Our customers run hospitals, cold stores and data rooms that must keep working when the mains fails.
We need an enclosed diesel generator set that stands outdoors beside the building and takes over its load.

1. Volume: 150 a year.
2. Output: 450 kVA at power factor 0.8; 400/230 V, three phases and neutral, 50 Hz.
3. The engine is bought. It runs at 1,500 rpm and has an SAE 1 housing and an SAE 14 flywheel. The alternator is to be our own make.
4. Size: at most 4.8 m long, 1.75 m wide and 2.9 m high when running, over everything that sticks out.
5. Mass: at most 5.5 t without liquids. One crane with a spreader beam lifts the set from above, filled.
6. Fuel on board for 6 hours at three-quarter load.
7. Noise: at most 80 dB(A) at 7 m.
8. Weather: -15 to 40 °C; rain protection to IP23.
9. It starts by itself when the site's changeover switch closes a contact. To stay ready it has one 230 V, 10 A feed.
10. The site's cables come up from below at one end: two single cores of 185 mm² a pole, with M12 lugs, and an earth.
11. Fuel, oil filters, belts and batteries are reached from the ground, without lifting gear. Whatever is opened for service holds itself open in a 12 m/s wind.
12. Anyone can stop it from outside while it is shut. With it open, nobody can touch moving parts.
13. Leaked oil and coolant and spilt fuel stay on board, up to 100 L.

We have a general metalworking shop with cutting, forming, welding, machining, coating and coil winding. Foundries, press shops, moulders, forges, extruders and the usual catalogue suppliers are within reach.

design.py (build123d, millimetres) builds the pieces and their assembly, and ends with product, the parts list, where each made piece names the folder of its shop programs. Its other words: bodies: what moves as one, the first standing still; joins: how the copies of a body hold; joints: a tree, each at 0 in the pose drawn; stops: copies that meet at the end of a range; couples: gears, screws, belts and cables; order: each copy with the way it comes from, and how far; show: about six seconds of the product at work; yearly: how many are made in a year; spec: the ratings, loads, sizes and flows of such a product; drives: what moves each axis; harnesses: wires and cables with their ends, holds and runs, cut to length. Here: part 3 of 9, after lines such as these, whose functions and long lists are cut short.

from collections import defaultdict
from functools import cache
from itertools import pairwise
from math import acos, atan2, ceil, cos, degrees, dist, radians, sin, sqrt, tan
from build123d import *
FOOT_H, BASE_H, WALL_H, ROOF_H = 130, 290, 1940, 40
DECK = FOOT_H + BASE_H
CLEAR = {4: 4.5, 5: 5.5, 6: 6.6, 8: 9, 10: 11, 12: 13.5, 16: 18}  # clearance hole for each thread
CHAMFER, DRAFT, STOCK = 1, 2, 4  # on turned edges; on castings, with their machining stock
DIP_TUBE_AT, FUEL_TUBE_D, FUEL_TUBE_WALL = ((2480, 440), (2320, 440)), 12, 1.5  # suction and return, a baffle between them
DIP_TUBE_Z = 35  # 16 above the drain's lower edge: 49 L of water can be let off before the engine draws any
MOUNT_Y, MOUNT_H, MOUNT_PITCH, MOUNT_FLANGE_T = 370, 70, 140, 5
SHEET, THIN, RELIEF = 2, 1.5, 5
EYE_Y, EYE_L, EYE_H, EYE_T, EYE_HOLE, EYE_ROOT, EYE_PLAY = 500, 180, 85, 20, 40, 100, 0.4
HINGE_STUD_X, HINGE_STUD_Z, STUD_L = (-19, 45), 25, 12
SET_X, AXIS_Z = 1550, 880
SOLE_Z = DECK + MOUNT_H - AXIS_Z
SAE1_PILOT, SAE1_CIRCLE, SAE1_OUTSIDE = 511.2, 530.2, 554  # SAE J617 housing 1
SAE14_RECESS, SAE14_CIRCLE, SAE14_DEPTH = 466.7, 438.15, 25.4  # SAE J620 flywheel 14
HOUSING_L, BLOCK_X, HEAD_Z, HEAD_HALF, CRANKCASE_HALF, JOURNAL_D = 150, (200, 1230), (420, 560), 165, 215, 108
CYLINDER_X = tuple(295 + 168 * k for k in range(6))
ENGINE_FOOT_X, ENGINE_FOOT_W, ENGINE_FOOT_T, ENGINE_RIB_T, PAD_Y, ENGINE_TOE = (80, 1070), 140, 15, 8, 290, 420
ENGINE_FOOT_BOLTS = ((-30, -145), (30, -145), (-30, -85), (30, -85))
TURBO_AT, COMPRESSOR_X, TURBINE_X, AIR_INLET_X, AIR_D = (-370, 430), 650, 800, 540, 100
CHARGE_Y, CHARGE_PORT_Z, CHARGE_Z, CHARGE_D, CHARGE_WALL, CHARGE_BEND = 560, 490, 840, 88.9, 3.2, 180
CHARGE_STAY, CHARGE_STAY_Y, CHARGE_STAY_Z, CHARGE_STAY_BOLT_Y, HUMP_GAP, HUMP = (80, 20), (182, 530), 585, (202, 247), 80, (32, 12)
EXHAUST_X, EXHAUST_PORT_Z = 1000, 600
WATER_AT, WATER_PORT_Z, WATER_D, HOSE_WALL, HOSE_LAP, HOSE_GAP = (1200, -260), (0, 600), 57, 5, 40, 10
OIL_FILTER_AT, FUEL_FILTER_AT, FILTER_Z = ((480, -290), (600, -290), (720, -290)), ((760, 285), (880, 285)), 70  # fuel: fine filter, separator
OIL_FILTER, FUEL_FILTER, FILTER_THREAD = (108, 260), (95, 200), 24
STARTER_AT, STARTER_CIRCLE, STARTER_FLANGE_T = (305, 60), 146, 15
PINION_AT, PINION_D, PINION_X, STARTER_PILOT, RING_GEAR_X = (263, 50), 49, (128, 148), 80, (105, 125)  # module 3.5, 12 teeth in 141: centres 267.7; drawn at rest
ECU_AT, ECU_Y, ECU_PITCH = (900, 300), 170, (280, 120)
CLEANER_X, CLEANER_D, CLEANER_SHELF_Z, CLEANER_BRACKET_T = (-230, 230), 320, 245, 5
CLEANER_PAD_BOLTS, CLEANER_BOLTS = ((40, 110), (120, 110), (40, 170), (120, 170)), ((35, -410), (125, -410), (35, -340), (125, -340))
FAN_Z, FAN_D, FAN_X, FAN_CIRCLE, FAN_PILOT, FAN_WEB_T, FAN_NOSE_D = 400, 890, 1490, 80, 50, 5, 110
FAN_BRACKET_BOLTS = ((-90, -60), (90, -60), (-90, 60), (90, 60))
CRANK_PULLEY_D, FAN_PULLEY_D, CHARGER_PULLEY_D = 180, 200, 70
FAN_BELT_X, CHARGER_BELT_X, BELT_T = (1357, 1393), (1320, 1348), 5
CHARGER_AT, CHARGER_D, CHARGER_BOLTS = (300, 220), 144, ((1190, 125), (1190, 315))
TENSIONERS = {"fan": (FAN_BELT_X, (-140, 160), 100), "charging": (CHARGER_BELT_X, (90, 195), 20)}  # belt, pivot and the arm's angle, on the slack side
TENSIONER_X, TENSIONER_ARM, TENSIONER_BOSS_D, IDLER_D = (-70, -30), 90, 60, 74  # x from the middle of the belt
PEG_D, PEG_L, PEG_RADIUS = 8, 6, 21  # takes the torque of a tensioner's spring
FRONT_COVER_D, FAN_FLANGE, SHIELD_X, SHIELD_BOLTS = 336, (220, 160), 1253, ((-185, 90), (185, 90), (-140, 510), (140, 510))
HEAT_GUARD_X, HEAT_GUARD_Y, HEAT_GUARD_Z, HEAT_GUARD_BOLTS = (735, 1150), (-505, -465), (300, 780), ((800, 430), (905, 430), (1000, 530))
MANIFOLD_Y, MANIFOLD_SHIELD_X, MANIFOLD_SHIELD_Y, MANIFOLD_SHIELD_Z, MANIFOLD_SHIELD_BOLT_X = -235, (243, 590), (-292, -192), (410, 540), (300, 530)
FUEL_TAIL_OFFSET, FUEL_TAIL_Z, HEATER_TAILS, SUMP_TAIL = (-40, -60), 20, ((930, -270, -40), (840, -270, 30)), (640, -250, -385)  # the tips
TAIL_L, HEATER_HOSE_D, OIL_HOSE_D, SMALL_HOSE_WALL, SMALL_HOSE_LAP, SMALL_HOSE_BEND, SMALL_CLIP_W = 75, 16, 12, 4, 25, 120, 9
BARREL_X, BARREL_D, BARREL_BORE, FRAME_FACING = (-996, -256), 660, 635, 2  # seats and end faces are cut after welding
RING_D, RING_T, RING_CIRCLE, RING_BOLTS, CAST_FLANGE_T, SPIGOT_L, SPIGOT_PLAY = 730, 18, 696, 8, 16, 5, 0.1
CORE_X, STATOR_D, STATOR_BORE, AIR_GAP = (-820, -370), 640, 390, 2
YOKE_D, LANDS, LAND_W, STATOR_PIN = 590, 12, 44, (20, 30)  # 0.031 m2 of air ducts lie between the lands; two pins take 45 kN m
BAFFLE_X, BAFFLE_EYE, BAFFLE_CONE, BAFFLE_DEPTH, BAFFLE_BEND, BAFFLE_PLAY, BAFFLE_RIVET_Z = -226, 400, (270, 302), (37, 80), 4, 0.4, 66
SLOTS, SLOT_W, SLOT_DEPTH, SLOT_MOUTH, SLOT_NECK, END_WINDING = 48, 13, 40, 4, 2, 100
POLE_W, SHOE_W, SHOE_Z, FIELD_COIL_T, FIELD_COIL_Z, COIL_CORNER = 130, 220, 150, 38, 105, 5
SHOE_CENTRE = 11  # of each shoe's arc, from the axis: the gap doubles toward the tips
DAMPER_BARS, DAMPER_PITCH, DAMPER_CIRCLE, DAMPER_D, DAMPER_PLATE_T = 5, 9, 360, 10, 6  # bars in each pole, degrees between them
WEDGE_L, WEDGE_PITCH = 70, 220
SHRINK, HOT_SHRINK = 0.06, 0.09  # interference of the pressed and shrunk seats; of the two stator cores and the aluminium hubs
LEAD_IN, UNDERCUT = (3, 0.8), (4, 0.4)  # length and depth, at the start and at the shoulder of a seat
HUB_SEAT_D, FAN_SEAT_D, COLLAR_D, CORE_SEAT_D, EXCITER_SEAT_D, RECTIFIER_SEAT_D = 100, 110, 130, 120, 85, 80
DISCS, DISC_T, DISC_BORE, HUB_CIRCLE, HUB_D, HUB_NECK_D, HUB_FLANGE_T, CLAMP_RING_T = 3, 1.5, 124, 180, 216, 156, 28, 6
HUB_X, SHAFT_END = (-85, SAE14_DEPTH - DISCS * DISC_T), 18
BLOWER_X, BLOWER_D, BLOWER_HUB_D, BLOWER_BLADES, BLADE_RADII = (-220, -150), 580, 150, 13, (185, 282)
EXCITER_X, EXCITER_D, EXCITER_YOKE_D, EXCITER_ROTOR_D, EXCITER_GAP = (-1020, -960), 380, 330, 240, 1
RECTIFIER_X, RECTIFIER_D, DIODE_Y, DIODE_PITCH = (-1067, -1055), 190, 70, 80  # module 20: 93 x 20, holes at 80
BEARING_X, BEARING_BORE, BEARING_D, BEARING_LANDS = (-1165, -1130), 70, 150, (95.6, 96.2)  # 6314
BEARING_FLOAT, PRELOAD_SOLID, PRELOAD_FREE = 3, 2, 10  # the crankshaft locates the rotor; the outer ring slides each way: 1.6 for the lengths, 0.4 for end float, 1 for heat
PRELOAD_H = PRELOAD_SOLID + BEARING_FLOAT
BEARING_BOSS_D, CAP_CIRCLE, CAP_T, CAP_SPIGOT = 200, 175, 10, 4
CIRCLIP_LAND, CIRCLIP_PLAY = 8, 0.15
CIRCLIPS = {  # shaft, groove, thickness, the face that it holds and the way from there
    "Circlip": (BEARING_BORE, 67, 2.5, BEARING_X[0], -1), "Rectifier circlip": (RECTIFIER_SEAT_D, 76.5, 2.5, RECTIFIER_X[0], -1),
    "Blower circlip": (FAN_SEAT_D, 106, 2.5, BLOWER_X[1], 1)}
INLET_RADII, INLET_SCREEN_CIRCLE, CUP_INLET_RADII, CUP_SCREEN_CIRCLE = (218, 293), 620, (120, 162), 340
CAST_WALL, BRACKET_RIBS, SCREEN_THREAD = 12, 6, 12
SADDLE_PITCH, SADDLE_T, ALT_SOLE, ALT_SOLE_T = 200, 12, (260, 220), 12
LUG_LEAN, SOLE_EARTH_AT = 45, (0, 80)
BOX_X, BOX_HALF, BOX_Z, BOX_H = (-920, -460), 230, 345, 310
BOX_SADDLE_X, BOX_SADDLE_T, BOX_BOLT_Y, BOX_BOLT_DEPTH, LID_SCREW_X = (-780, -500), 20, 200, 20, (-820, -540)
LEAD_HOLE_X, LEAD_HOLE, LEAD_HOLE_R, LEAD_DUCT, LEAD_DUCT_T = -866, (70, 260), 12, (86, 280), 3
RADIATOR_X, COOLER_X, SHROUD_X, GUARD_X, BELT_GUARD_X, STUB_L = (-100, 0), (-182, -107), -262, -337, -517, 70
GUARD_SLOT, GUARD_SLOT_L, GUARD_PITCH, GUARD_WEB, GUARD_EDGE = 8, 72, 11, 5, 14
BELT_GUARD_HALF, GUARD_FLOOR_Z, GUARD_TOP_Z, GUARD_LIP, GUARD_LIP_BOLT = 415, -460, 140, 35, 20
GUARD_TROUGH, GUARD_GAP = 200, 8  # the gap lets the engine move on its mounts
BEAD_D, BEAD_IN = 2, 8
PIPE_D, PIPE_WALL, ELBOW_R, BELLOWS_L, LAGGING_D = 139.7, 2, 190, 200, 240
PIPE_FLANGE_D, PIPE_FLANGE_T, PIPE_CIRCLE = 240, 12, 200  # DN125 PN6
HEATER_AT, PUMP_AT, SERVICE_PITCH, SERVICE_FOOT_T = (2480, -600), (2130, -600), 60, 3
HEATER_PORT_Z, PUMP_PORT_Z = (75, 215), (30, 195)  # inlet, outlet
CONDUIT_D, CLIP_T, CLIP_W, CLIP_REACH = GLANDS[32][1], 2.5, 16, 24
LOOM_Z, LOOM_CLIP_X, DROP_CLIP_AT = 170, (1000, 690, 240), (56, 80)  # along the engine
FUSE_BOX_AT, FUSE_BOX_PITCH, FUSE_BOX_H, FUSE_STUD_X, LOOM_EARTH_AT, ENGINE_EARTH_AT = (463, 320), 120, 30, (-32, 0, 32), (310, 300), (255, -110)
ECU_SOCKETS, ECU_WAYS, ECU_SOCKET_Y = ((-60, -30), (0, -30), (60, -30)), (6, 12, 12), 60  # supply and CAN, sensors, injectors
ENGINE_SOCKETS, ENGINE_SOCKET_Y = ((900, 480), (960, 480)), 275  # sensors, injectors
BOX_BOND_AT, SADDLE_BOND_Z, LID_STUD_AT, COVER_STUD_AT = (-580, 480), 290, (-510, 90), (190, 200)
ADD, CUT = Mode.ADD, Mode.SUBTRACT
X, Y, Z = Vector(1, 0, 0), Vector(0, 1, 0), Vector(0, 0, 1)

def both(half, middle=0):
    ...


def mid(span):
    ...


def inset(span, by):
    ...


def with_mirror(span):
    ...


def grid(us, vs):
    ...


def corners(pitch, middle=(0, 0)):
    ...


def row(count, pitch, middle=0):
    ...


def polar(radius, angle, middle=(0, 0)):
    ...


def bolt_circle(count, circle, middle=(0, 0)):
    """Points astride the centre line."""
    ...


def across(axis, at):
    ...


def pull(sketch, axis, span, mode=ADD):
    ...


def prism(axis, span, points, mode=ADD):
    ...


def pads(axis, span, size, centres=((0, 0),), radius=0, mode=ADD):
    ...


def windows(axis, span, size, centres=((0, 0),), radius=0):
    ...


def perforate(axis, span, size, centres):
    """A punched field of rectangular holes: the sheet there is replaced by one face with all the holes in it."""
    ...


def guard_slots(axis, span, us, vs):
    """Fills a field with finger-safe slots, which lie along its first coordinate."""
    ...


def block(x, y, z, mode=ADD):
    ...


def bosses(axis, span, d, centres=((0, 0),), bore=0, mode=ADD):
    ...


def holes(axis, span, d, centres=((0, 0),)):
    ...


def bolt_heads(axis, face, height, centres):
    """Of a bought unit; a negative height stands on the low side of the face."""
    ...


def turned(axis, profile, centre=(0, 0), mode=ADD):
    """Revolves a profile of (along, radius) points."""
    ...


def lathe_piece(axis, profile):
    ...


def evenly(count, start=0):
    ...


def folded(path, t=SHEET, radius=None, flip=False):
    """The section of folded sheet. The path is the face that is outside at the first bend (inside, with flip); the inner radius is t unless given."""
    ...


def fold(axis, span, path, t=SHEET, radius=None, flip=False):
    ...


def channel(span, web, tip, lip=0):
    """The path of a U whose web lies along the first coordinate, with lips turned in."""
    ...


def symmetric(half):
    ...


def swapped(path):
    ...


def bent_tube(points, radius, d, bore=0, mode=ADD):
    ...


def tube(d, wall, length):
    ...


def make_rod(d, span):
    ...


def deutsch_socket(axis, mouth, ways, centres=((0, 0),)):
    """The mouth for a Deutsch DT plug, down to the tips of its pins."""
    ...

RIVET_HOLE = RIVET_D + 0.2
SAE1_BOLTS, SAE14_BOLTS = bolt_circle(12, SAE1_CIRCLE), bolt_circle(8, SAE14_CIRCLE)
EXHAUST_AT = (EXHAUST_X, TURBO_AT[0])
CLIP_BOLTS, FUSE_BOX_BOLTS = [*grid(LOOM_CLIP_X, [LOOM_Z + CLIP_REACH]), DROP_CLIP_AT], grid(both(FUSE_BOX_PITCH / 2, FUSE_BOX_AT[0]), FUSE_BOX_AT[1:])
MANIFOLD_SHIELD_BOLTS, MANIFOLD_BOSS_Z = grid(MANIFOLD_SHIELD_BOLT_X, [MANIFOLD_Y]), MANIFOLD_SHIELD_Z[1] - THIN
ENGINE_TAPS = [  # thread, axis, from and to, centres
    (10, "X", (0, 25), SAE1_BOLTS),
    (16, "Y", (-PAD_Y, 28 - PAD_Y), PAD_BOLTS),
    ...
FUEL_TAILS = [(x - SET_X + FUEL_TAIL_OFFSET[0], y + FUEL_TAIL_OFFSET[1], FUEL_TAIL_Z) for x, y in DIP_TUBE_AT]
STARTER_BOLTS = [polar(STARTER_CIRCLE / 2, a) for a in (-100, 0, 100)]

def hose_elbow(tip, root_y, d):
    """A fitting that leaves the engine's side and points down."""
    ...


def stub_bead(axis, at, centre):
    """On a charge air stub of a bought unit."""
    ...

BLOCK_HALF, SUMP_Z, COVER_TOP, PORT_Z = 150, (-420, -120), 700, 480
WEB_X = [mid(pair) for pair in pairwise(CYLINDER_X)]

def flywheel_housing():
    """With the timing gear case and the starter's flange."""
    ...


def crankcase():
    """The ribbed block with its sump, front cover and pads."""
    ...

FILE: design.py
def engine_pads():
    """What the filters, tensioners, electrics and belt shield are fastened to."""
    with BuildPart() as part:
        bosses("Y", (BLOCK_HALF, PAD_Y + CLIP_T), 24, CLIP_BOLTS[:-1])
        bosses("Y", (PAD_Y, PAD_Y + CLIP_T), 24, [DROP_CLIP_AT])
        windows("Y", (PAD_Y, PAD_Y + CLIP_T), (CLIP_W + 0.2, 30), CLIP_BOLTS[:-1])
        windows("Y", (PAD_Y, PAD_Y + CLIP_T), (30, CLIP_W + 0.2), [DROP_CLIP_AT])
        bosses("X", (BLOCK_X[1], SHIELD_X), 24, SHIELD_BOLTS)
        for span, pivot, angle in TENSIONERS.values():
            seat = mid(span) + TENSIONER_X[0]
            bosses("X", (BLOCK_X[1], seat), TENSIONER_BOSS_D, [pivot])
            holes("X", (seat - PEG_L - 2, seat), PEG_D, [polar(PEG_RADIUS, angle, pivot)])
        for filters in (OIL_FILTER_AT, FUEL_FILTER_AT):
            (first, y), (last, _) = filters[0], filters[-1]
            pads("Z", (FILTER_Z, FILTER_Z + 50), (last - first + 120, 160), [(mid((first, last)), y * 0.92)], 25)
            bosses("Z", (FILTER_Z - 15, FILTER_Z), FILTER_THREAD, filters)
        pads("Y", (BLOCK_HALF, ECU_Y), (ECU_PITCH[0] + 24, ECU_PITCH[1] + 24), [ECU_AT])
        pads("Y", (BLOCK_HALF, ECU_Y), (FUSE_BOX_PITCH + 24, 60), [FUSE_BOX_AT], 12)
        bosses("Y", (BLOCK_HALF, ECU_Y), 24, [LOOM_EARTH_AT])
        pads("Y", (BLOCK_HALF, CRANKCASE_HALF), (60, 230), [(CHARGER_BOLTS[0][0], CHARGER_AT[1])])
    return part.part


def oil_cooler():
    size, middle, face = (760, 130), (mid(BLOCK_X), HEAD_Z[0] - 100), -BLOCK_HALF - 20
    with BuildPart() as part:
        pads("Y", (face, -BLOCK_HALF), size, [middle], 20)
        pads("Y", (face - 22, face), [side - 56 for side in size], [middle], 20)
        bolt_heads("Y", face, -6.5, grid(row(6, 140, middle[0]), both(size[1] / 2 - 13, middle[1])))
    return part.part


def cylinder_head():
    """With the rocker cover, the lifting eyes and the intake manifold."""
    (rear, front), top = BLOCK_X, HEAD_Z[1]
    with BuildPart() as part:
        block(BLOCK_X, both(HEAD_HALF), HEAD_Z)
        holes("Y", (-HEAD_HALF, 5 - HEAD_HALF), 36, grid(WEB_X, [PORT_Z + 45]))  # core plugs
        pads("X", inset(BLOCK_X, 50), (100, 110), [(205, PORT_Z)], 30)
        pads("Y", (BLOCK_HALF, 270), (150, 190), [(COMPRESSOR_X, 385)], 40)
        pads("Y", (BLOCK_HALF, ENGINE_SOCKET_Y), (44, 26), ENGINE_SOCKETS, 5)
        deutsch_socket("Y", ENGINE_SOCKET_Y, 12, ENGINE_SOCKETS)
        heel, toe = inset(CHARGE_STAY_BOLT_Y, -20)
        prism("X", both(CHARGE_STAY[0] / 2, COMPRESSOR_X), symmetric([(toe, top - 35), (toe, CHARGE_STAY_Z), (heel, CHARGE_STAY_Z), (heel, top - 5)]))  # pads of the pipe stays
        prism("X", inset(BLOCK_X, 15), symmetric([(155, top), (140, COVER_TOP, 35)]))
        pads("Z", (top, top + 10), (front - rear - 30, 2 * HEAD_HALF + 16), [(mid(BLOCK_X), 0)], 12)
        bosses("Z", (COVER_TOP, COVER_TOP + 25), 60, [(CYLINDER_X[4], 50)])  # oil filler
        for x in ((rear - 30, rear - 15), (front - 15, front)):
            pads("X", x, (80, 240), [(0, top + 100)], 30)
        holes("X", (0, front), 40, [(0, top + 180)])
        pads("Z", (COVER_TOP, COVER_TOP + 5), (front - rear - 160, 12), grid([mid(BLOCK_X)], row(3, 35, -45)), 5)
        bolt_heads("Z", top + 10, 6.5, grid(CYLINDER_X, both(HEAD_HALF - 1)))
    return part.part


def exhaust_manifold():
    flange, pipe_y = -HEAD_HALF - 14, MANIFOLD_Y
    with BuildPart() as part:
        bosses("X", (CYLINDER_X[0] - 35, CYLINDER_X[-1] + 35), 72, [(pipe_y, PORT_Z)])
        pads("Y", (TURBO_AT[0], pipe_y), (70, 56), [(TURBINE_X, PORT_Z)], 10)
        pads("Y", (pipe_y, flange), (56, 50), grid(CYLINDER_X, [PORT_Z]), 12)
        pads("Y", (flange, -HEAD_HALF), (110, 80), grid(CYLINDER_X, [PORT_Z]), 15)
        bosses("Z", (PORT_Z, MANIFOLD_BOSS_Z), 20, MANIFOLD_SHIELD_BOLTS)
        bolt_heads("Y", flange, -8, [(x + 42 * side, PORT_Z + 26 * side) for x in CYLINDER_X for side in (-1, 1)])
    return part.part


def turbocharger():
    """With its oil pipes, its outlet elbow and the two charge air elbows."""
    bearing_x, feed_z = mid((COMPRESSOR_X, TURBINE_X)), HEAD_Z[1] - 10
    with BuildPart() as part:
        turned("X", [(AIR_INLET_X, 0), (AIR_INLET_X, AIR_D / 2), (COMPRESSOR_X - 55, AIR_D / 2), (COMPRESSOR_X - 55, 130, 40), (COMPRESSOR_X + 55, 130, 40),
                     (COMPRESSOR_X + 55, 55), (TURBINE_X - 50, 55), (TURBINE_X - 50, 102, 30), (TURBINE_X + 50, 102, 30), (TURBINE_X + 50, 0)], TURBO_AT)
        bent_tube([(TURBINE_X + 40, *TURBO_AT), (EXHAUST_X, *TURBO_AT), (*EXHAUST_AT, EXHAUST_PORT_Z)], 90, 136)
        bosses("Z", (EXHAUST_PORT_Z - 20, EXHAUST_PORT_Z), PIPE_FLANGE_D, [EXHAUST_AT])
        bosses("Y", (HEAT_GUARD_Y[0] + THIN, TURBO_AT[0] - 40), 24, HEAT_GUARD_BOLTS)
        holes("X", (AIR_INLET_X, COMPRESSOR_X), AIR_D - 10, [TURBO_AT])
        holes("Z", (EXHAUST_PORT_Z - 75, EXHAUST_PORT_Z), 124, [EXHAUST_AT])
        bent_tube([(bearing_x, *TURBO_AT), (bearing_x, TURBO_AT[0], feed_z), (bearing_x, -BLOCK_HALF, feed_z)], 30, 10)
        bent_tube([(bearing_x, *TURBO_AT), (bearing_x, TURBO_AT[0], 270), (bearing_x, -BLOCK_HALF, 190)], 60, 22)
        for start, y in ((TURBO_AT[0], -CHARGE_Y), (250, CHARGE_Y)):
            for root, d, mode in ((start, CHARGE_D, ADD), (0.8 * y, CHARGE_D - 8, CUT)):
                bent_tube([(COMPRESSOR_X, root, 360), (COMPRESSOR_X, y, 360), (COMPRESSOR_X, y, CHARGE_PORT_Z)], 70, d, mode=mode)
            stub_bead("Z", CHARGE_PORT_Z - BEAD_IN, (COMPRESSOR_X, y))
    return part.part


def engine_plumbing():
    """Coolant pump, thermostat housing, breather, fuel and heater fittings, the fuel pipe to the block, dipstick, sump cock."""
    breather, fuel_z = (CYLINDER_X[0], -CRANKCASE_HALF - 45), (FILTER_Z + 25, HEAD_Z[0] - 25)
    with BuildPart() as part:
        bosses("X", both(50, WATER_AT[0]), 130, [(WATER_AT[1] + 20, WATER_PORT_Z[0] + 125)])
        pads("Y", (WATER_AT[1] - 40, -HEAD_HALF + 5), (80, 100), [(WATER_AT[0], WATER_PORT_Z[1] - 110)], 8)
        for port, way in zip(WATER_PORT_Z, (1, -1)):
            bosses("Z", (port, port + way * 100), WATER_D, [WATER_AT])
            holes("Z", (port, port + way * 90), WATER_D - 8, [WATER_AT])
        turned("Z", [(FILTER_Z, 0), (FILTER_Z, 50, 15), (230, 50, 15), (230, 0)], breather)
        bent_tube([(*breather, 220), (*breather, 290), *((COMPRESSOR_X - x, TURBO_AT[0], 330) for x in (90, 40))], 40, 22)
        for tip in FUEL_TAILS:
            hose_elbow(tip, FUEL_FILTER_AT[0][1], FUEL_TUBE_D)
        for tip in HEATER_TAILS:
            hose_elbow(tip, -BLOCK_HALF, HEATER_HOSE_D)
        bent_tube([(FUEL_FILTER_AT[0][0], 235, fuel_z[0]), *((555, 235, z) for z in fuel_z), (555, BLOCK_HALF - 5, fuel_z[1])], 40, 10)
        bent_tube([(630, BLOCK_HALF, -90), (630, 265, -70), (630, 265, 200)], 50, 12)
        bosses("Y", both(4, 265), 40, [(630, 215)], bore=26)
        bosses("Y", (SUMP_TAIL[1] + 35, -BLOCK_HALF), 30, [SUMP_TAIL[::2]])
        bosses("Y", (SUMP_TAIL[1], -BLOCK_HALF), OIL_HOSE_D, [SUMP_TAIL[::2]], bore=OIL_HOSE_D - 3)
    return part.part


def make_engine():
    """The outside of the bought engine, with its pads and ports."""
    with BuildPart() as part:
        add([flywheel_housing(), crankcase(), engine_pads(), oil_cooler(), cylinder_head(), exhaust_manifold(), turbocharger(), engine_plumbing()])
        with BuildPart(mode=CUT):
            bosses("X", (0, SHIELD_X + 10), JOURNAL_D + 0.1)
            bosses("X", (RING_GEAR_X[0] - 2, BLOCK_X[0]), PINION_D + 8, [PINION_AT])
            bosses("X", (BLOCK_X[0] - 20, BLOCK_X[0]), STARTER_PILOT + 0.1, [PINION_AT])
            for thread, axis, span, centres in ENGINE_TAPS:
                bosses(axis, span, thread, centres)
    return part.part


def belt_groove(span, d):
    """The part of a pulley's profile that a belt runs in."""
    (a, b), r = inset(span, -1), d / 2
    return [(a - 3, r + 4), (a, r + 4), (a, r), (b, r), (b, r + 4), (b + 3, r + 4)]


def make_crankshaft():
    """The engine's moving part: flywheel (its rim is the tip circle of the ring gear), journal, damper and pulley."""
    rim, damper, journal = 250, 165, JOURNAL_D / 2
    with BuildPart() as part:
        turned("X", [(55, 0), (55, 110), (SAE14_DEPTH, 110), (SAE14_DEPTH, SAE14_RECESS / 2), (15, SAE14_RECESS / 2), (15, rim), (125, rim), (125, journal),
                     (1272, journal), (1272, damper, 6), (1308, damper, 6), (1308, CRANK_PULLEY_D / 2 + 4), *belt_groove(CHARGER_BELT_X, CRANK_PULLEY_D)[1:-1],
                     *belt_groove(FAN_BELT_X, CRANK_PULLEY_D)[1:], (FAN_BELT_X[1] + 4, 0)])
        holes("X", (SAE14_DEPTH, SAE14_DEPTH + 25), 12, SAE14_BOLTS)
    return part.part


def spin_on_filter(d, length):
    with BuildPart() as part:
        turned("Z", [(0, 0), (0, d / 2, 3), (-length, d / 2, 15), (-length, 0)])
        holes("Z", (-20, 0), FILTER_THREAD)
    return part.part


def make_oil_filter():
    return spin_on_filter(*OIL_FILTER)


def make_fuel_filter():
    return spin_on_filter(*FUEL_FILTER)


def make_water_separator():
    d, length = FUEL_FILTER
    with BuildPart() as part:
        add(make_fuel_filter())
        turned("Z", [(20 - length, 0), (20 - length, d / 2 - 4), (-length - 50, d / 2 - 8, 20), (-length - 50, 9), (-length - 70, 9), (-length - 70, 0)])  # bowl, drain cock
    return part.part


SOLENOID_AT, SOLENOID_L = polar(80, 50), 200
TERMINAL_30, TERMINAL_50 = polar(16, 10, SOLENOID_AT), polar(22, 120, SOLENOID_AT)


def make_starter():
    """Its reduction gear sets the pinion inboard of the motor, on the flywheel's ring gear."""
    pinion, (tip, heel) = tuple(p - s for p, s in zip(PINION_AT, STARTER_AT)), (x - BLOCK_X[0] for x in PINION_X)
    with BuildPart() as part:
        turned("X", [(tip, 0), (tip, 16), (heel, 16), (heel, 26), (-15, 26), (-15, STARTER_PILOT / 2), (0, STARTER_PILOT / 2), (0, 0)], pinion)
        with BuildSketch(across("X", tip)):
            with Locations(pinion), PolarLocations(PINION_D / 2 - 5, 12):
                Trapezoid(8, 10, 75, rotation=-90)
        extrude(amount=heel - tip)
        turned("X", [(0, 0), (0, 86), (STARTER_FLANGE_T, 86), (STARTER_FLANGE_T, 50), (90, 50), (100, 60), (340, 60, 15), (340, 0)])
        bosses("X", (STARTER_FLANGE_T, SOLENOID_L), 64, [SOLENOID_AT])
        bosses("X", (SOLENOID_L, SOLENOID_L + 20), 10, [TERMINAL_30])
        bosses("X", (SOLENOID_L, SOLENOID_L + STUD_L), 5, [TERMINAL_50])
        holes("X", (0, STARTER_FLANGE_T), CLEAR[12], STARTER_BOLTS)
    return part.part


ECU_FLANGE_T, CHARGER_FOOT_T, FAN_BRACKET_T = 5, 10, 26


def make_engine_control_unit():
    with BuildPart() as part:
        pads("Y", (0, ECU_FLANGE_T), (ECU_PITCH[0] + 24, ECU_PITCH[1] + 24), radius=12)
        pads("Y", (0, 40), (ECU_PITCH[0] - 30, ECU_PITCH[1] + 20), radius=8)
        pads("Y", (40, ECU_SOCKET_Y), (44, 26), ECU_SOCKETS, 5)
        for ways, centre in zip(ECU_WAYS, ECU_SOCKETS):
            deutsch_socket("Y", ECU_SOCKET_Y, ways, [centre])
        holes("Y", (0, ECU_FLANGE_T), CLEAR[8], corners(ECU_PITCH))
    return part.part


FUSE_STUDS = grid(FUSE_STUD_X, [-20])  # in, 15 A out, 70 A out


def make_fuse_box():
    with BuildPart() as part:
        pads("Y", (0, ECU_FLANGE_T), (FUSE_BOX_PITCH + 24, 30), radius=12)
        pads("Y", (0, FUSE_BOX_H), (FUSE_BOX_PITCH - 24, 60), radius=6)
        pads("Y", (FUSE_BOX_H, FUSE_BOX_H + 14), (FUSE_BOX_PITCH - 30, 34), [(0, 10)], 4)  # lid
        bosses("Y", (FUSE_BOX_H, FUSE_BOX_H + STUD_L), 6, FUSE_STUDS)
        holes("Y", (0, ECU_FLANGE_T), CLEAR[8], grid(both(FUSE_BOX_PITCH / 2), [0]))
    return part.part


CHARGER_CASE, TERMINAL_B, TERMINAL_D = (1130, 1305), (0, 36), (32, 10)


def make_charging_alternator():
    foot, case = CRANKCASE_HALF - CHARGER_AT[0], CHARGER_CASE
    with BuildPart() as part:
        turned("X", [(case[0], 0), (case[0], CHARGER_D / 2, 20), (case[1], CHARGER_D / 2, 20), (case[1], 0)])
        pads("Y", (foot, foot + CHARGER_FOOT_T), (56, 224), [(CHARGER_BOLTS[0][0], 0)], 15)
        pads("Y", (foot, -40), (56, 80), [(CHARGER_BOLTS[0][0], 0)])
        bosses("X", (case[0] - STUD_L, case[0]), 8, [TERMINAL_B])
        bosses("X", (case[0] - STUD_L, case[0]), 5, [TERMINAL_D])
        holes("Y", (foot, foot + CHARGER_FOOT_T), CLEAR[10], [(x, z - CHARGER_AT[1]) for x, z in CHARGER_BOLTS])
        holes("X", (case[0] + 20, case[1]), 20.1)
    return part.part


def make_charging_pulley():
    groove = belt_groove(CHARGER_BELT_X, CHARGER_PULLEY_D)
    with BuildPart() as part:
        turned("X", [(1151, 0), (1151, 10), (groove[0][0], 10), *groove, (groove[-1][0], 0)])
    return part.part

def make_fan_bracket():
    root = BLOCK_X[1] + FAN_BRACKET_T
    with BuildPart() as part:
        pads("X", (BLOCK_X[1], root), FAN_FLANGE, radius=20)
        turned("X", [(root, 0), (root, 70), (FAN_BELT_X[0] - 5, 42), (FAN_BELT_X[0] - 5, 20), (FAN_BELT_X[1] + 30, 20), (FAN_BELT_X[1] + 30, 0)])
        holes("X", (BLOCK_X[1], root), CLEAR[12], FAN_BRACKET_BOLTS)
    return part.part


FAN_BOLTS = bolt_circle(6, FAN_CIRCLE)


def make_fan_pulley():
    groove = belt_groove(FAN_BELT_X, FAN_PULLEY_D)
    with BuildPart() as part:
        turned("X", [(groove[0][0], 0), *groove, (groove[-1][0], FAN_NOSE_D / 2), (FAN_X, FAN_NOSE_D / 2), (FAN_X, 0)])
        bosses("X", (FAN_X, FAN_X + FAN_WEB_T), FAN_PILOT - 0.1)
        holes("X", (groove[0][0], FAN_BELT_X[1] + 31), 40.1)
        holes("X", (FAN_X - 25, FAN_X), 10, FAN_BOLTS)
    return part.part


def make_fan():
    blades, hub_d = 8, 260
    with BuildPart() as blade:
        for radius, chord, pitch in ((hub_d / 2 - 12, 70, 40), (FAN_D / 2 - 6, 150, 22)):
            with BuildSketch(Plane.XY.offset(radius)):
                Rectangle(6, chord, rotation=pitch)
        loft()
    with BuildPart() as part:
        bosses("X", (0, FAN_WEB_T), hub_d, bore=FAN_PILOT)
        bosses("X", both(28), hub_d, bore=hub_d - 50)
        add([Rot(X=k * 360 / blades) * blade.part for k in range(blades)])
        holes("X", (0, FAN_WEB_T), CLEAR[10], FAN_BOLTS)
    return part.part


def make_tensioner():
    """The spring housing with its arm along y."""
    rear, front = TENSIONER_X
    with BuildPart() as part:
        turned("X", [(rear, 0), (rear, 35), (front, 35, 4), (front, 0)])
        pads("X", (front - 18, front - 4), (TENSIONER_ARM + 32, 32), [(TENSIONER_ARM / 2, 0)], 15)
        turned("X", [(front - 4, 0), (front - 4, 13), (-20.1, 13), (-20.1, 8.5), (15, 8.5), (15, 0)], (TENSIONER_ARM, 0))
        bosses("X", (rear - PEG_L, rear), PEG_D - 0.1, [(PEG_RADIUS, 0)])
        holes("X", TENSIONER_X, CLEAR[10])
    return part.part


def make_idler():
    return lathe_piece("X", [(-20, 8.55), (-20, IDLER_D / 2, 1), (20, IDLER_D / 2, 1), (20, 0), (15.1, 0), (15.1, 8.55)])


def idler_at(name):
    _, pivot, angle = TENSIONERS[name]
    return polar(TENSIONER_ARM, angle, pivot)


def belt(span, *wheels):
    """Round the crank pulley and the wheels (centre, diameter), which follow it anticlockwise."""
    wheels = [((0, 0), CRANK_PULLEY_D), *wheels]
    leaves = [degrees(atan2(b[1] - a[1], b[0] - a[0]) - acos((d - next_d) / 2 / dist(a, b))) for (a, d), (b, next_d) in zip(wheels, wheels[1:] + wheels[:1])]
    wraps = [(on, on + (off - on) % 360) for on, off in zip(leaves[-1:] + leaves, leaves)]
    with BuildPart() as part:
        for t, mode in ((BELT_T, ADD), (0, CUT)):
            with BuildSketch(across("X", span[0])):
                with BuildLine():
                    arcs = [ThreePointArc(*(polar(d / 2 + t, a, centre) for a in (wrap[0], mid(wrap), wrap[1]))) for (centre, d), wrap in zip(wheels, wraps)]
                    for before, arc in zip(arcs[-1:] + arcs, arcs):
                        Line(before @ 1, arc @ 0)
                make_face()
            extrude(amount=span[1] - span[0], dir=X, mode=mode)
    return part.part


def make_fan_belt():
    return belt(FAN_BELT_X, ((0, FAN_Z), FAN_PULLEY_D), (idler_at("fan"), IDLER_D))


def make_charging_belt():
    return belt(CHARGER_BELT_X, (CHARGER_AT, CHARGER_PULLEY_D), (idler_at("charging"), IDLER_D))


def make_belt_shield():
    """The belt guard's rear wall, which rides on the engine."""
    sheet, gap = (SHIELD_X, SHIELD_X + SHEET), SHEET + GUARD_GAP
    side, top, floor, trough = BELT_GUARD_HALF - gap, FAN_Z + GUARD_TOP_Z - gap, FAN_Z + GUARD_FLOOR_Z + GUARD_GAP, GUARD_TROUGH - gap
    half = [(trough, -trough, 3), (trough, floor, 10), (side, floor, 3), (side, top, 3)]
    with BuildPart() as part:
        prism("X", sheet, symmetric(half))
        holes("X", sheet, FRONT_COVER_D + 4)
        holes("X", sheet, CHARGER_D + 6, [CHARGER_AT])
        holes("X", sheet, TENSIONER_BOSS_D + 4, [pivot for _, pivot, _ in TENSIONERS.values()])
        windows("X", sheet, [size + 4 for size in FAN_FLANGE], [(0, FAN_Z)], 20)
        holes("X", sheet, CLEAR[8], SHIELD_BOLTS)
        near, far = with_mirror(inset((CRANKCASE_HALF - RELIEF, side), GUARD_PITCH))
        under, over = both(CHARGER_D / 2 + 3, CHARGER_AT[1])
        for y, z in ((near, (floor, top)), (far, (floor, under)), (far, (over, top))):
            guard_slots("X", sheet, y, inset(z, GUARD_PITCH))
    return part.part


def make_heat_guard():
    """Keeps hands from the turbine and its elbow, and overlaps the jacket of the bellows."""
    web, slot = (HEAT_GUARD_Y[0], HEAT_GUARD_Y[0] + THIN), (110, GUARD_SLOT)
    rows = [z for z in row(18, 25, mid(HEAT_GUARD_Z)) if all(abs(z - bolt) > 15 for _, bolt in HEAT_GUARD_BOLTS)]
    with BuildPart() as part:
        fold("Z", inset(HEAT_GUARD_Z, RELIEF), channel(HEAT_GUARD_X, *HEAT_GUARD_Y), THIN)
        fold("X", inset(HEAT_GUARD_X, RELIEF), swapped(channel(HEAT_GUARD_Z, *HEAT_GUARD_Y)), THIN)
        block((EXHAUST_X - LAGGING_D / 2, HEAT_GUARD_X[1]), HEAT_GUARD_Y, (HEAT_GUARD_Z[1] - RELIEF, HEAT_GUARD_Z[1]), CUT)
        perforate("Y", web, slot, grid(row(3, slot[0] + 12, mid(HEAT_GUARD_X)), rows))
        holes("Y", web, CLEAR[8], HEAT_GUARD_BOLTS)
    return part.part


def make_manifold_shield():
    """Bright sheet between the manifold's rear half and the intake hose, the air cleaner and hands."""
    (rear, front), (outer, inner), (low, top) = MANIFOLD_SHIELD_X, MANIFOLD_SHIELD_Y, MANIFOLD_SHIELD_Z
    with BuildPart() as part:
        fold("X", (rear + RELIEF, front), [(inner, top), (outer, top), (outer, low)], THIN)
        fold("Y", (outer + RELIEF, inner), [(front, top), (rear, top), (rear, low)], THIN)
        holes("Z", (top - THIN, top), CLEAR[8], MANIFOLD_SHIELD_BOLTS)
    return part.part


ENGINE_FOOT_TOP, ENGINE_FOOT_BEND = -55, 25


def make_engine_foot():
    with BuildPart() as part:
        fold("X", both(ENGINE_FOOT_W / 2), [(PAD_Y, ENGINE_FOOT_TOP), (PAD_Y, SOLE_Z), (ENGINE_TOE, SOLE_Z)], ENGINE_FOOT_T, ENGINE_FOOT_BEND)
        holes("Y", (PAD_Y, PAD_Y + ENGINE_FOOT_T), CLEAR[16], ENGINE_FOOT_BOLTS)
        holes("Z", (SOLE_Z, SOLE_Z + ENGINE_FOOT_T), CLEAR[16], [(0, MOUNT_Y)])
    return part.part


def make_engine_foot_rib():
    y, z, toe, snipe = PAD_Y + ENGINE_FOOT_T, SOLE_Z + ENGINE_FOOT_T, ENGINE_TOE - 10, ENGINE_FOOT_BEND + 5
    with BuildPart() as part:
        prism("X", both(ENGINE_RIB_T / 2), [(y + snipe, z), (toe, z), (toe, z + 15), (y + 15, z + 220), (y, z + 220), (y, z + snipe)])
    return part.part


def make_cleaner_bracket():
    with BuildPart() as part:
        fold("X", both(ENGINE_FOOT_W / 2, ENGINE_FOOT_X[0]), [(-PAD_Y, 85), (-PAD_Y, CLEANER_SHELF_Z), (-440, CLEANER_SHELF_Z)], CLEANER_BRACKET_T)
        holes("Y", (-PAD_Y - CLEANER_BRACKET_T, -PAD_Y), CLEAR[10], CLEANER_PAD_BOLTS)
        holes("Z", (CLEANER_SHELF_Z - CLEANER_BRACKET_T, CLEANER_SHELF_Z), CLEAR[8], CLEANER_BOLTS)
    return part.part


def make_air_cleaner():
    (rear, front), r = CLEANER_X, CLEANER_D / 2
    with BuildPart() as part:
        turned("X", [(rear, 0), (rear, r + 6, 25), (rear + 70, r + 6), (rear + 70, r), (front, r, 20), (front, AIR_D / 2), (front + STUB_L, AIR_D / 2), (front + STUB_L, 0)], TURBO_AT)
        bosses("Z", (TURBO_AT[1], TURBO_AT[1] + r + 60), 150, [(front - 120, TURBO_AT[0])])  # inlet
        pads("Z", (CLEANER_SHELF_Z, CLEANER_SHELF_Z + 45), (130, 110), [(ENGINE_FOOT_X[0], mid((CLEANER_BOLTS[0][1], CLEANER_BOLTS[2][1])))], 10)
        for x in both(45, ENGINE_FOOT_X[0] - 110):
            bosses("X", both(10, x), CLEANER_D + 6, [TURBO_AT])  # stiffening bands
        with Locations(*(Pos(rear + 70, *TURBO_AT) * Rot(X=a) * Pos(Z=r + 5) for a in evenly(4, 45))):
            Box(56, 18, 14)  # lid clips
        turned("Z", [(TURBO_AT[1] - z, d / 2) for z, d in ((0, 0), (0, 40), (r + 25, 40), (r + 55, 16), (r + 55, 0))], (rear + 46, TURBO_AT[0]))  # dust valve
        bosses("X", (front, front + 45), 28, [(TURBO_AT[0], TURBO_AT[1] + 100)])  # restriction indicator
        holes("Z", (TURBO_AT[1] - 50, TURBO_AT[1] + r + 60), 140, [(front - 120, TURBO_AT[0])])
        inlet, mouth = (front - 120, TURBO_AT[0]), TURBO_AT[1] + r + 60
        bosses("Z", (mouth - 20, mouth + 52), 10, bolt_circle(4, 154, inlet))
        turned("Z", [(mouth + 50, 0), (mouth + 50, 116), (mouth + 15, 116), (mouth + 15, 120), (mouth + 54, 120, 5), (mouth + 64, 0)], inlet)  # rain cap
        holes("X", (front - 120, front + STUB_L), AIR_D - 10, [TURBO_AT])
        holes("Z", (CLEANER_SHELF_Z, CLEANER_SHELF_Z + 20), 8, CLEANER_BOLTS)
    return part.part


AIR_HOSE_X = (CLEANER_X[1] + STUB_L - HOSE_LAP, AIR_INLET_X + HOSE_LAP)


def make_air_hose():
    return tube(AIR_D + 2 * HOSE_WALL, HOSE_WALL, AIR_HOSE_X[1] - AIR_HOSE_X[0])


def make_hose_clip(bore, wall=HOSE_WALL, band=14):
    d = bore + 2 * wall
    with BuildPart() as part:
        bosses("Z", both(band / 2), d + 2, bore=d)
        bosses("X", both(band + 2), band - 2, [(d / 2 + band / 2 - 0.5, 0)])  # worm housing
    return part.part


def service_hose_path(unit_at, port_z, *onward):
    """From a tail of the heater or the pump, which points inboard."""
    x, y, z = unit_at[0] - SET_X, unit_at[1] + TAIL_L, DECK - AXIS_Z + port_z
    return [(x, y - SMALL_HOSE_LAP, z), (x, y + 90, z), *onward]


def from_below(tip):
    x, y, z = tip
    return [(x, y, z - 110), (x, y, z + SMALL_HOSE_LAP)]


DIP_TUBE_TOP = FOOT_H + DIP_TUBE_Z + BASE_H - AXIS_Z
FUEL_HOSE = [(0, 0, DIP_TUBE_TOP - SMALL_HOSE_LAP), (0, 0, DIP_TUBE_TOP + 190), *from_below((*FUEL_TAIL_OFFSET, FUEL_TAIL_Z))]
HEATER_HOSES = [service_hose_path(HEATER_AT, z, *from_below(tip)) for z, tip in zip(HEATER_PORT_Z, HEATER_TAILS)]
OIL_HOSE = service_hose_path(PUMP_AT, PUMP_PORT_Z[0], *((SUMP_TAIL[0], SUMP_TAIL[1] + y, SUMP_TAIL[2]) for y in (-60, SMALL_HOSE_LAP)))


def small_hose(path, bore):
    with BuildPart() as part:
        bent_tube(path, SMALL_HOSE_BEND, bore + 2 * SMALL_HOSE_WALL, bore)
    return part.part


def make_fuel_hose():
    return small_hose(FUEL_HOSE, FUEL_TUBE_D)


def make_heater_feed_hose():
    return small_hose(HEATER_HOSES[0], HEATER_HOSE_D)


def make_heater_return_hose():
    return small_hose(HEATER_HOSES[1], HEATER_HOSE_D)


def make_oil_drain_hose():
    return small_hose(OIL_HOSE, OIL_HOSE_D)


# ================================================================ alternator
RING_BOLT_AT, HUB_BOLTS, CAP_BOLTS, INLET_SCREWS = bolt_circle(RING_BOLTS, RING_CIRCLE), bolt_circle(8, HUB_CIRCLE), bolt_circle(4, CAP_CIRCLE), bolt_circle(4, INLET_SCREEN_CIRCLE)
BRACKET_WALL = BARREL_X[0] - CAST_FLANGE_T
BRACKET_END, BRACKET_INSIDE = BEARING_X[0] - PRELOAD_H - CAP_SPIGOT, BEARING_X[1] + BEARING_FLOAT + CAP_SPIGOT
BRACKET_BACK = BRACKET_INSIDE - 5 - CAST_WALL
CUP_SCREWS = [polar(CUP_SCREEN_CIRCLE / 2, a) for a in evenly(3, 90)]
ROTOR_R, SPIGOT_R, PILOT_R = STATOR_BORE / 2 - AIR_GAP, (STATOR_D - SPIGOT_PLAY) / 2, (SAE1_PILOT - SPIGOT_PLAY) / 2  # SAE J617 adaptor 1
BEYOND = 2 * STOCK  # how far a machining cut reaches to clear the casting


def spokes(span, count, radii, width, mode=ADD, radius=0):
    """A polar pattern about x of rectangles that run from one radius to the other."""
    with BuildSketch(across("X", span[0])) as sketch:
        with PolarLocations(mid(radii), count):
            RectangleRounded(radii[1] - radii[0], width, radius) if radius else Rectangle(radii[1] - radii[0], width)
    pull(sketch.sketch, "X", span, mode)


def barrel_seat(mouth, floor):
    """A bore for the stator or a spigot, with its lead-in."""
    way, r = (1 if floor > mouth else -1), STATOR_D / 2
    return [(mouth, r + LEAD_IN[1]), (mouth + way * CHAMFER, r), (floor, r)]


BARREL_SEATS = [barrel_seat(BARREL_X[1], CORE_X[0]), barrel_seat(BARREL_X[0], BARREL_X[0] + 2 * SPIGOT_L)]


def machine(cuts=(), bores=()):
    """A cut is the closed profile of what it takes away, a bore the profile of its wall."""
    for profile in (*cuts, *([(wall[0][0], 0), *wall, (wall[-1][0], 0)] for wall in bores)):
        turned("X", profile, mode=CUT)


def ring_cut(x, radii):
    return [(x[0], radii[0]), (x[1], radii[0]), (x[1], radii[1]), (x[0], radii[1])]


def spigot_cut(face, way, spigot, radii):
    """Faces a flange and turns the chamfered spigot that stands on it."""
    tip, clear = face + way * SPIGOT_L, face + way * (SPIGOT_L + BEYOND)
    return [(face, radii[1]), (face, spigot), (tip - way * CHAMFER, spigot), (tip, spigot - CHAMFER), (tip, radii[0]), (clear, radii[0]), (clear, radii[1])]


def bore_profile(span, d):
    (a, b), r = span, d / 2
    return [(a, r + CHAMFER), (a + CHAMFER, r), (b - CHAMFER, r), (b, r + CHAMFER)]


def hub_faces(span, d, outside_d):
    (a, b), radii = span, (d / 2 - 2 * BEYOND, outside_d / 2 + BEYOND)
    return [ring_cut((a - BEYOND, a), radii), ring_cut((b, b + BEYOND), radii)]


BAFFLE_RIVETS = [Pos(X=BAFFLE_X - BAFFLE_RIVET_Z) * Rot(X=angle) * Pos(Z=BARREL_D / 2) for angle in evenly(3)]
STATOR_PIN_AT, STATOR_PIN_DRILL, PIN_HOLE_FLOOR = [(mid(CORE_X), 0)], STATOR_PIN[0] - 0.4, BARREL_D / 2 - STATOR_PIN[1] - 2


def make_barrel():
    with BuildPart() as part:
        bosses("X", BARREL_X, BARREL_D, bore=BARREL_BORE)
        machine(bores=BARREL_SEATS)
        windows("Z", (0, BARREL_D), LEAD_HOLE, [(LEAD_HOLE_X, 0)], LEAD_HOLE_R)
        holes("Y", both(BARREL_D), STATOR_PIN[0], STATOR_PIN_AT)
        with Locations(*BAFFLE_RIVETS):
            Cylinder(RIVET_HOLE / 2, BARREL_D - BARREL_BORE, mode=CUT)
    return part.part


def make_stator_pin():
    return make_rod(STATOR_PIN[0] + 0.02, (-STATOR_PIN[1], 0))


BAFFLE_R = (STATOR_D - BAFFLE_PLAY) / 2
BAFFLE_GRIP = round(BARREL_D / 2 - BAFFLE_R + SHEET, 1)
BAFFLE_SECTION = folded([(0, BAFFLE_EYE / 2), (0, BAFFLE_CONE[0]), (BAFFLE_DEPTH[0], BAFFLE_CONE[1]), *((z, BAFFLE_R) for z in BAFFLE_DEPTH)], radius=BAFFLE_BEND)


def make_air_baffle():
    """Leads the air from the ducts over the winding head into the blower's eye, and keeps it from going round again."""
    with BuildPart() as part:
        turned("Z", BAFFLE_SECTION)
        with Locations(*(Rot(Z=angle) * Pos(BAFFLE_R, 0, BAFFLE_RIVET_Z) * Rot(Y=90) for angle in evenly(len(BAFFLE_RIVETS)))):
            Cylinder(RIVET_HOLE / 2, 4 * SHEET, mode=CUT)
    return part.part


def make_lead_duct():
    """Two of these close the way from the barrel to the terminal box."""
    x, y = (size / 2 for size in LEAD_DUCT)
    flat_y = y - 2 * LEAD_DUCT_T - 1
    with BuildPart() as part:
        fold("Z", (round(sqrt((BARREL_D / 2) ** 2 - flat_y ** 2)), BOX_Z), [(x, LEAD_DUCT_T - y), (x, y), (-x, y)], LEAD_DUCT_T)
        holes("X", both(x), BARREL_D)
    return part.part


def barrel_ring_blank(stock=0):
    with BuildPart() as part:
        bosses("X", (-stock, RING_T), RING_D, bore=BARREL_D + 0.4)
    return part.part


def make_barrel_ring():
    with BuildPart() as part:
        add(barrel_ring_blank())
        holes("X", (0, RING_T), 12, RING_BOLT_AT)
    return part.part


def on_barrel(t, points):
    """A plate across the barrel, cut to its curve."""
    prism("X", both(t / 2), points)
    holes("X", both(t / 2), BARREL_D)


def make_foot_saddle():
    z, toe, shoulder = SOLE_Z + ALT_SOLE_T, MOUNT_Y + ALT_SOLE[1] / 2 - 10, (BARREL_D / 2, -110)
    with BuildPart() as part:
        on_barrel(SADDLE_T, [(-toe, z), (toe, z), (toe, z + 25), shoulder, (-shoulder[0], shoulder[1]), (-toe, z + 25)])
    return part.part


def alternator_sole_blank():
    with BuildPart() as part:
        pads("Z", (0, ALT_SOLE_T), ALT_SOLE, radius=10)
        holes("Z", (0, ALT_SOLE_T), CLEAR[16])
    return part.part


def make_alternator_sole():
    with BuildPart() as part:
        add(alternator_sole_blank())
        holes("Z", (0, ALT_SOLE_T), 12, [SOLE_EARTH_AT])  # the earth screw's, in a face that is left bare
    return part.part


BOX_SADDLE_HALF = BOX_BOLT_Y + 20
SADDLE_BOND_TAP = ((BOX_SADDLE_HALF, BOX_SADDLE_HALF - BOX_BOLT_DEPTH), 8, [(0, SADDLE_BOND_Z)])  # for the terminal box's earth strap


def box_saddle_blank():
    half, low = BOX_SADDLE_HALF, BOX_Z - 80
    with BuildPart() as part:
        on_barrel(BOX_SADDLE_T, [(-half, low), (half, low), (half, BOX_Z), (-half, BOX_Z)])
    return part.part


def make_box_saddle():
    with BuildPart() as part:
        add(box_saddle_blank())
        holes("Z", (BOX_Z - BOX_BOLT_DEPTH, BOX_Z), 8, grid([0], both(BOX_BOLT_Y)))
        holes("Y", *SADDLE_BOND_TAP)
    return part.part


def make_barrel_lug():
    top = BARREL_D / 2
    with BuildPart() as part:
        on_barrel(EYE_T, [(-70, top - 20), (70, top - 20), (30, top + 90, 30), (-30, top + 90, 30)])
        holes("X", both(EYE_T), EYE_HOLE, [(0, top + 48)])
    return part.part


SLOT_RADII = (STATOR_BORE / 2 + SLOT_NECK, STATOR_BORE / 2 + SLOT_NECK + SLOT_DEPTH)
WINDING_HEAD = (SLOT_RADII[0] - 0.5, SLOT_RADII[1] + 12)


def stator_stack():
    with BuildPart() as part:  # stacked with a skew of one slot, which is drawn straight
        with BuildSketch(across("X", CORE_X[0])):
            Circle(YOKE_D / 2)
            with PolarLocations(YOKE_D / 2, LANDS):
                Rectangle(2 * (STATOR_D - YOKE_D), LAND_W)
            Circle((STATOR_D + HOT_SHRINK) / 2, mode=Mode.INTERSECT)
            Circle(STATOR_BORE / 2, mode=CUT)
            with PolarLocations(mid(SLOT_RADII), SLOTS):
                Rectangle(SLOT_DEPTH, SLOT_W, mode=CUT)
            with PolarLocations(STATOR_BORE / 2, SLOTS):
                Rectangle(4 * SLOT_NECK, SLOT_MOUTH, mode=CUT)
        extrude(amount=CORE_X[1] - CORE_X[0])
    return part.part


def make_stator_core():
    pin_r, drill_r = STATOR_PIN[0] / 2, STATOR_PIN_DRILL / 2
    pin_hole = [(PIN_HOLE_FLOOR - drill_r / tan(radians(59)), 0), (PIN_HOLE_FLOOR, drill_r), (PIN_HOLE_FLOOR, pin_r), (BARREL_D / 2, pin_r), (BARREL_D / 2, 0)]
    with BuildPart() as part:
        add(stator_stack())
        for side in (-1, 1):
            turned("Y", [(side * y, r) for y, r in pin_hole], *STATOR_PIN_AT, CUT)
    return part.part


def slot_winding(core, slots, radii, width, overhang, head_radii):
    """The copper in the slots, and a ring of end turns on each side."""
    neck = overhang / 5
    spokes(inset(core, -2 * neck), slots, radii, width)
    for face, way in zip(core, (-1, 1)):
        near, far = face + way * neck, face + way * overhang
        turned("X", [(near, head_radii[0]), (far, head_radii[0], neck), (far, head_radii[1], neck), (near, head_radii[1])])


def make_stator_winding():
    """Star, four poles, two-thirds pitch: 8 conductors a slot, 4 paths, 16 turns a phase."""
    with BuildPart() as part:
        slot_winding(CORE_X, SLOTS, SLOT_RADII, SLOT_W, END_WINDING, WINDING_HEAD)
    return part.part


DAMPERS_AT = [polar(DAMPER_CIRCLE / 2, a) for pole in evenly(4) for a in row(DAMPER_BARS, DAMPER_PITCH, pole)]


def pole_star(span, pole_w, bore, radius):
    """Four poles, whose shoes are pierced for the damper bars."""
    with BuildSketch() as shoe:
        with Locations((SHOE_Z + 25, 0)):
            Rectangle(50, SHOE_W)
        with Locations((SHOE_CENTRE, 0)):
            Circle(radius - SHOE_CENTRE, mode=Mode.INTERSECT)
    with BuildPart() as part:
        with BuildSketch(across("X", span[0])):
            with PolarLocations(SHOE_Z / 2, 4):
                Rectangle(SHOE_Z, pole_w)
            with PolarLocations(0, 4):
                add(shoe.sketch)
            Circle(bore / 2, mode=CUT)
            with Locations(*DAMPERS_AT):
                Circle(DAMPER_D / 2 + 0.1, mode=CUT)
        extrude(amount=span[1] - span[0])
    return part.part


def make_rotor_core():
    return pole_star(CORE_X, POLE_W, CORE_SEAT_D, ROTOR_R)


def make_damper_plate():
    """Shorts the damper bars at each end of the core, under the heads of the coils."""
    return pole_star((0, DAMPER_PLATE_T), POLE_W - 2 * COIL_CORNER, COLLAR_D + 2, ROTOR_R - 1)


def make_damper_bar():
    with BuildPart() as part:
        bosses("X", inset(CORE_X, -DAMPER_PLATE_T - 2), DAMPER_D)
    return part.part


WEDGE_FACE = POLE_W / 2 + FIELD_COIL_T
WEDGE = [(WEDGE_FACE, SHOE_Z), (WEDGE_FACE, WEDGE_FACE + 6), (WEDGE_FACE + 6, WEDGE_FACE), (SHOE_Z, WEDGE_FACE), (SHOE_Z, WEDGE_FACE + 9), (WEDGE_FACE + 9, SHOE_Z)]
WEDGE_HOLLOW = [(WEDGE_FACE + 6, SHOE_Z - 7), (WEDGE_FACE + 6, WEDGE_FACE + 9), (WEDGE_FACE + 9, WEDGE_FACE + 6), (SHOE_Z - 7, WEDGE_FACE + 6)]


def make_coil_wedge():
    """Driven in under two pole tips: it keeps the sides of the coils from bowing out."""
    with BuildPart() as part:
        prism("X", both(WEDGE_L / 2), WEDGE)
        prism("X", both(WEDGE_L / 2), WEDGE_HOLLOW, CUT)
    return part.part


def pole_coil(core, pole_w, build, span):
    eye, corner = (core[1] - core[0] + 2 * DAMPER_PLATE_T, pole_w), COIL_CORNER
    with BuildPart() as part:
        pads("Z", span, (eye[0] + 2 * build, eye[1] + 2 * build), radius=corner + build)
        windows("Z", span, eye, radius=corner)
    return part.part


def make_field_coil():
    return pole_coil(CORE_X, POLE_W, FIELD_COIL_T, (FIELD_COIL_Z, SHOE_Z))


SHAFT_START = BEARING_X[0] - CIRCLIP_LAND
SHAFT_SEATS = [  # where a piece is pushed on, the shoulder that stops it, diameter
    (SHAFT_START, BEARING_X[1], BEARING_BORE + 0.02), (BEARING_X[1], RECTIFIER_X[1], RECTIFIER_SEAT_D + HOT_SHRINK),
    (RECTIFIER_X[1], EXCITER_X[1], EXCITER_SEAT_D + SHRINK), (CORE_X[0] - 10, CORE_X[1], CORE_SEAT_D + SHRINK),
    (HUB_X[0], BLOWER_X[0], FAN_SEAT_D + HOT_SHRINK), (SHAFT_END, HUB_X[0], HUB_SEAT_D + SHRINK)]


def shaft_profile(stock=0):
    """From the rear end to the front; stock: what is left on the seats for the grinder."""
    steps = []
    for start, shoulder, d in SHAFT_SEATS:
        way, r, floor = (1 if shoulder > start else -1), d / 2 + stock, round(d) / 2 - UNDERCUT[1]
        lead, run_out = LEAD_IN[0] * (1 + stock / LEAD_IN[1]), UNDERCUT[0] * (1 + stock / UNDERCUT[1] / 2)
        steps.append([(start, round(d) / 2 - LEAD_IN[1]), (start + way * lead, r), (shoulder - way * run_out, r),
                      (shoulder - way * UNDERCUT[0] / 2, floor), (shoulder, floor)][::way])
    steps.insert(3, [(EXCITER_X[1], HUB_SEAT_D / 2), (SHAFT_SEATS[3][0] - 20, HUB_SEAT_D / 2)])
    steps.insert(5, [(CORE_X[1], COLLAR_D / 2), (BLOWER_X[0], COLLAR_D / 2)])
    return [point for step in steps for point in step]


CIRCLIP_CUTS = [ring_cut(sorted((face, face + way * (t + CIRCLIP_PLAY))), (groove / 2, d / 2 + 1)) for d, groove, t, face, way in CIRCLIPS.values()]
CENTRE_HOLES = [[(end, 0), (end, 6.6), (end + way * 6, 3.15), (end + way * 14, 3.15), (end + way * 16, 0)] for end, way in ((SHAFT_START, 1), (SHAFT_END, -1))]  # DIN 332 A 6.3
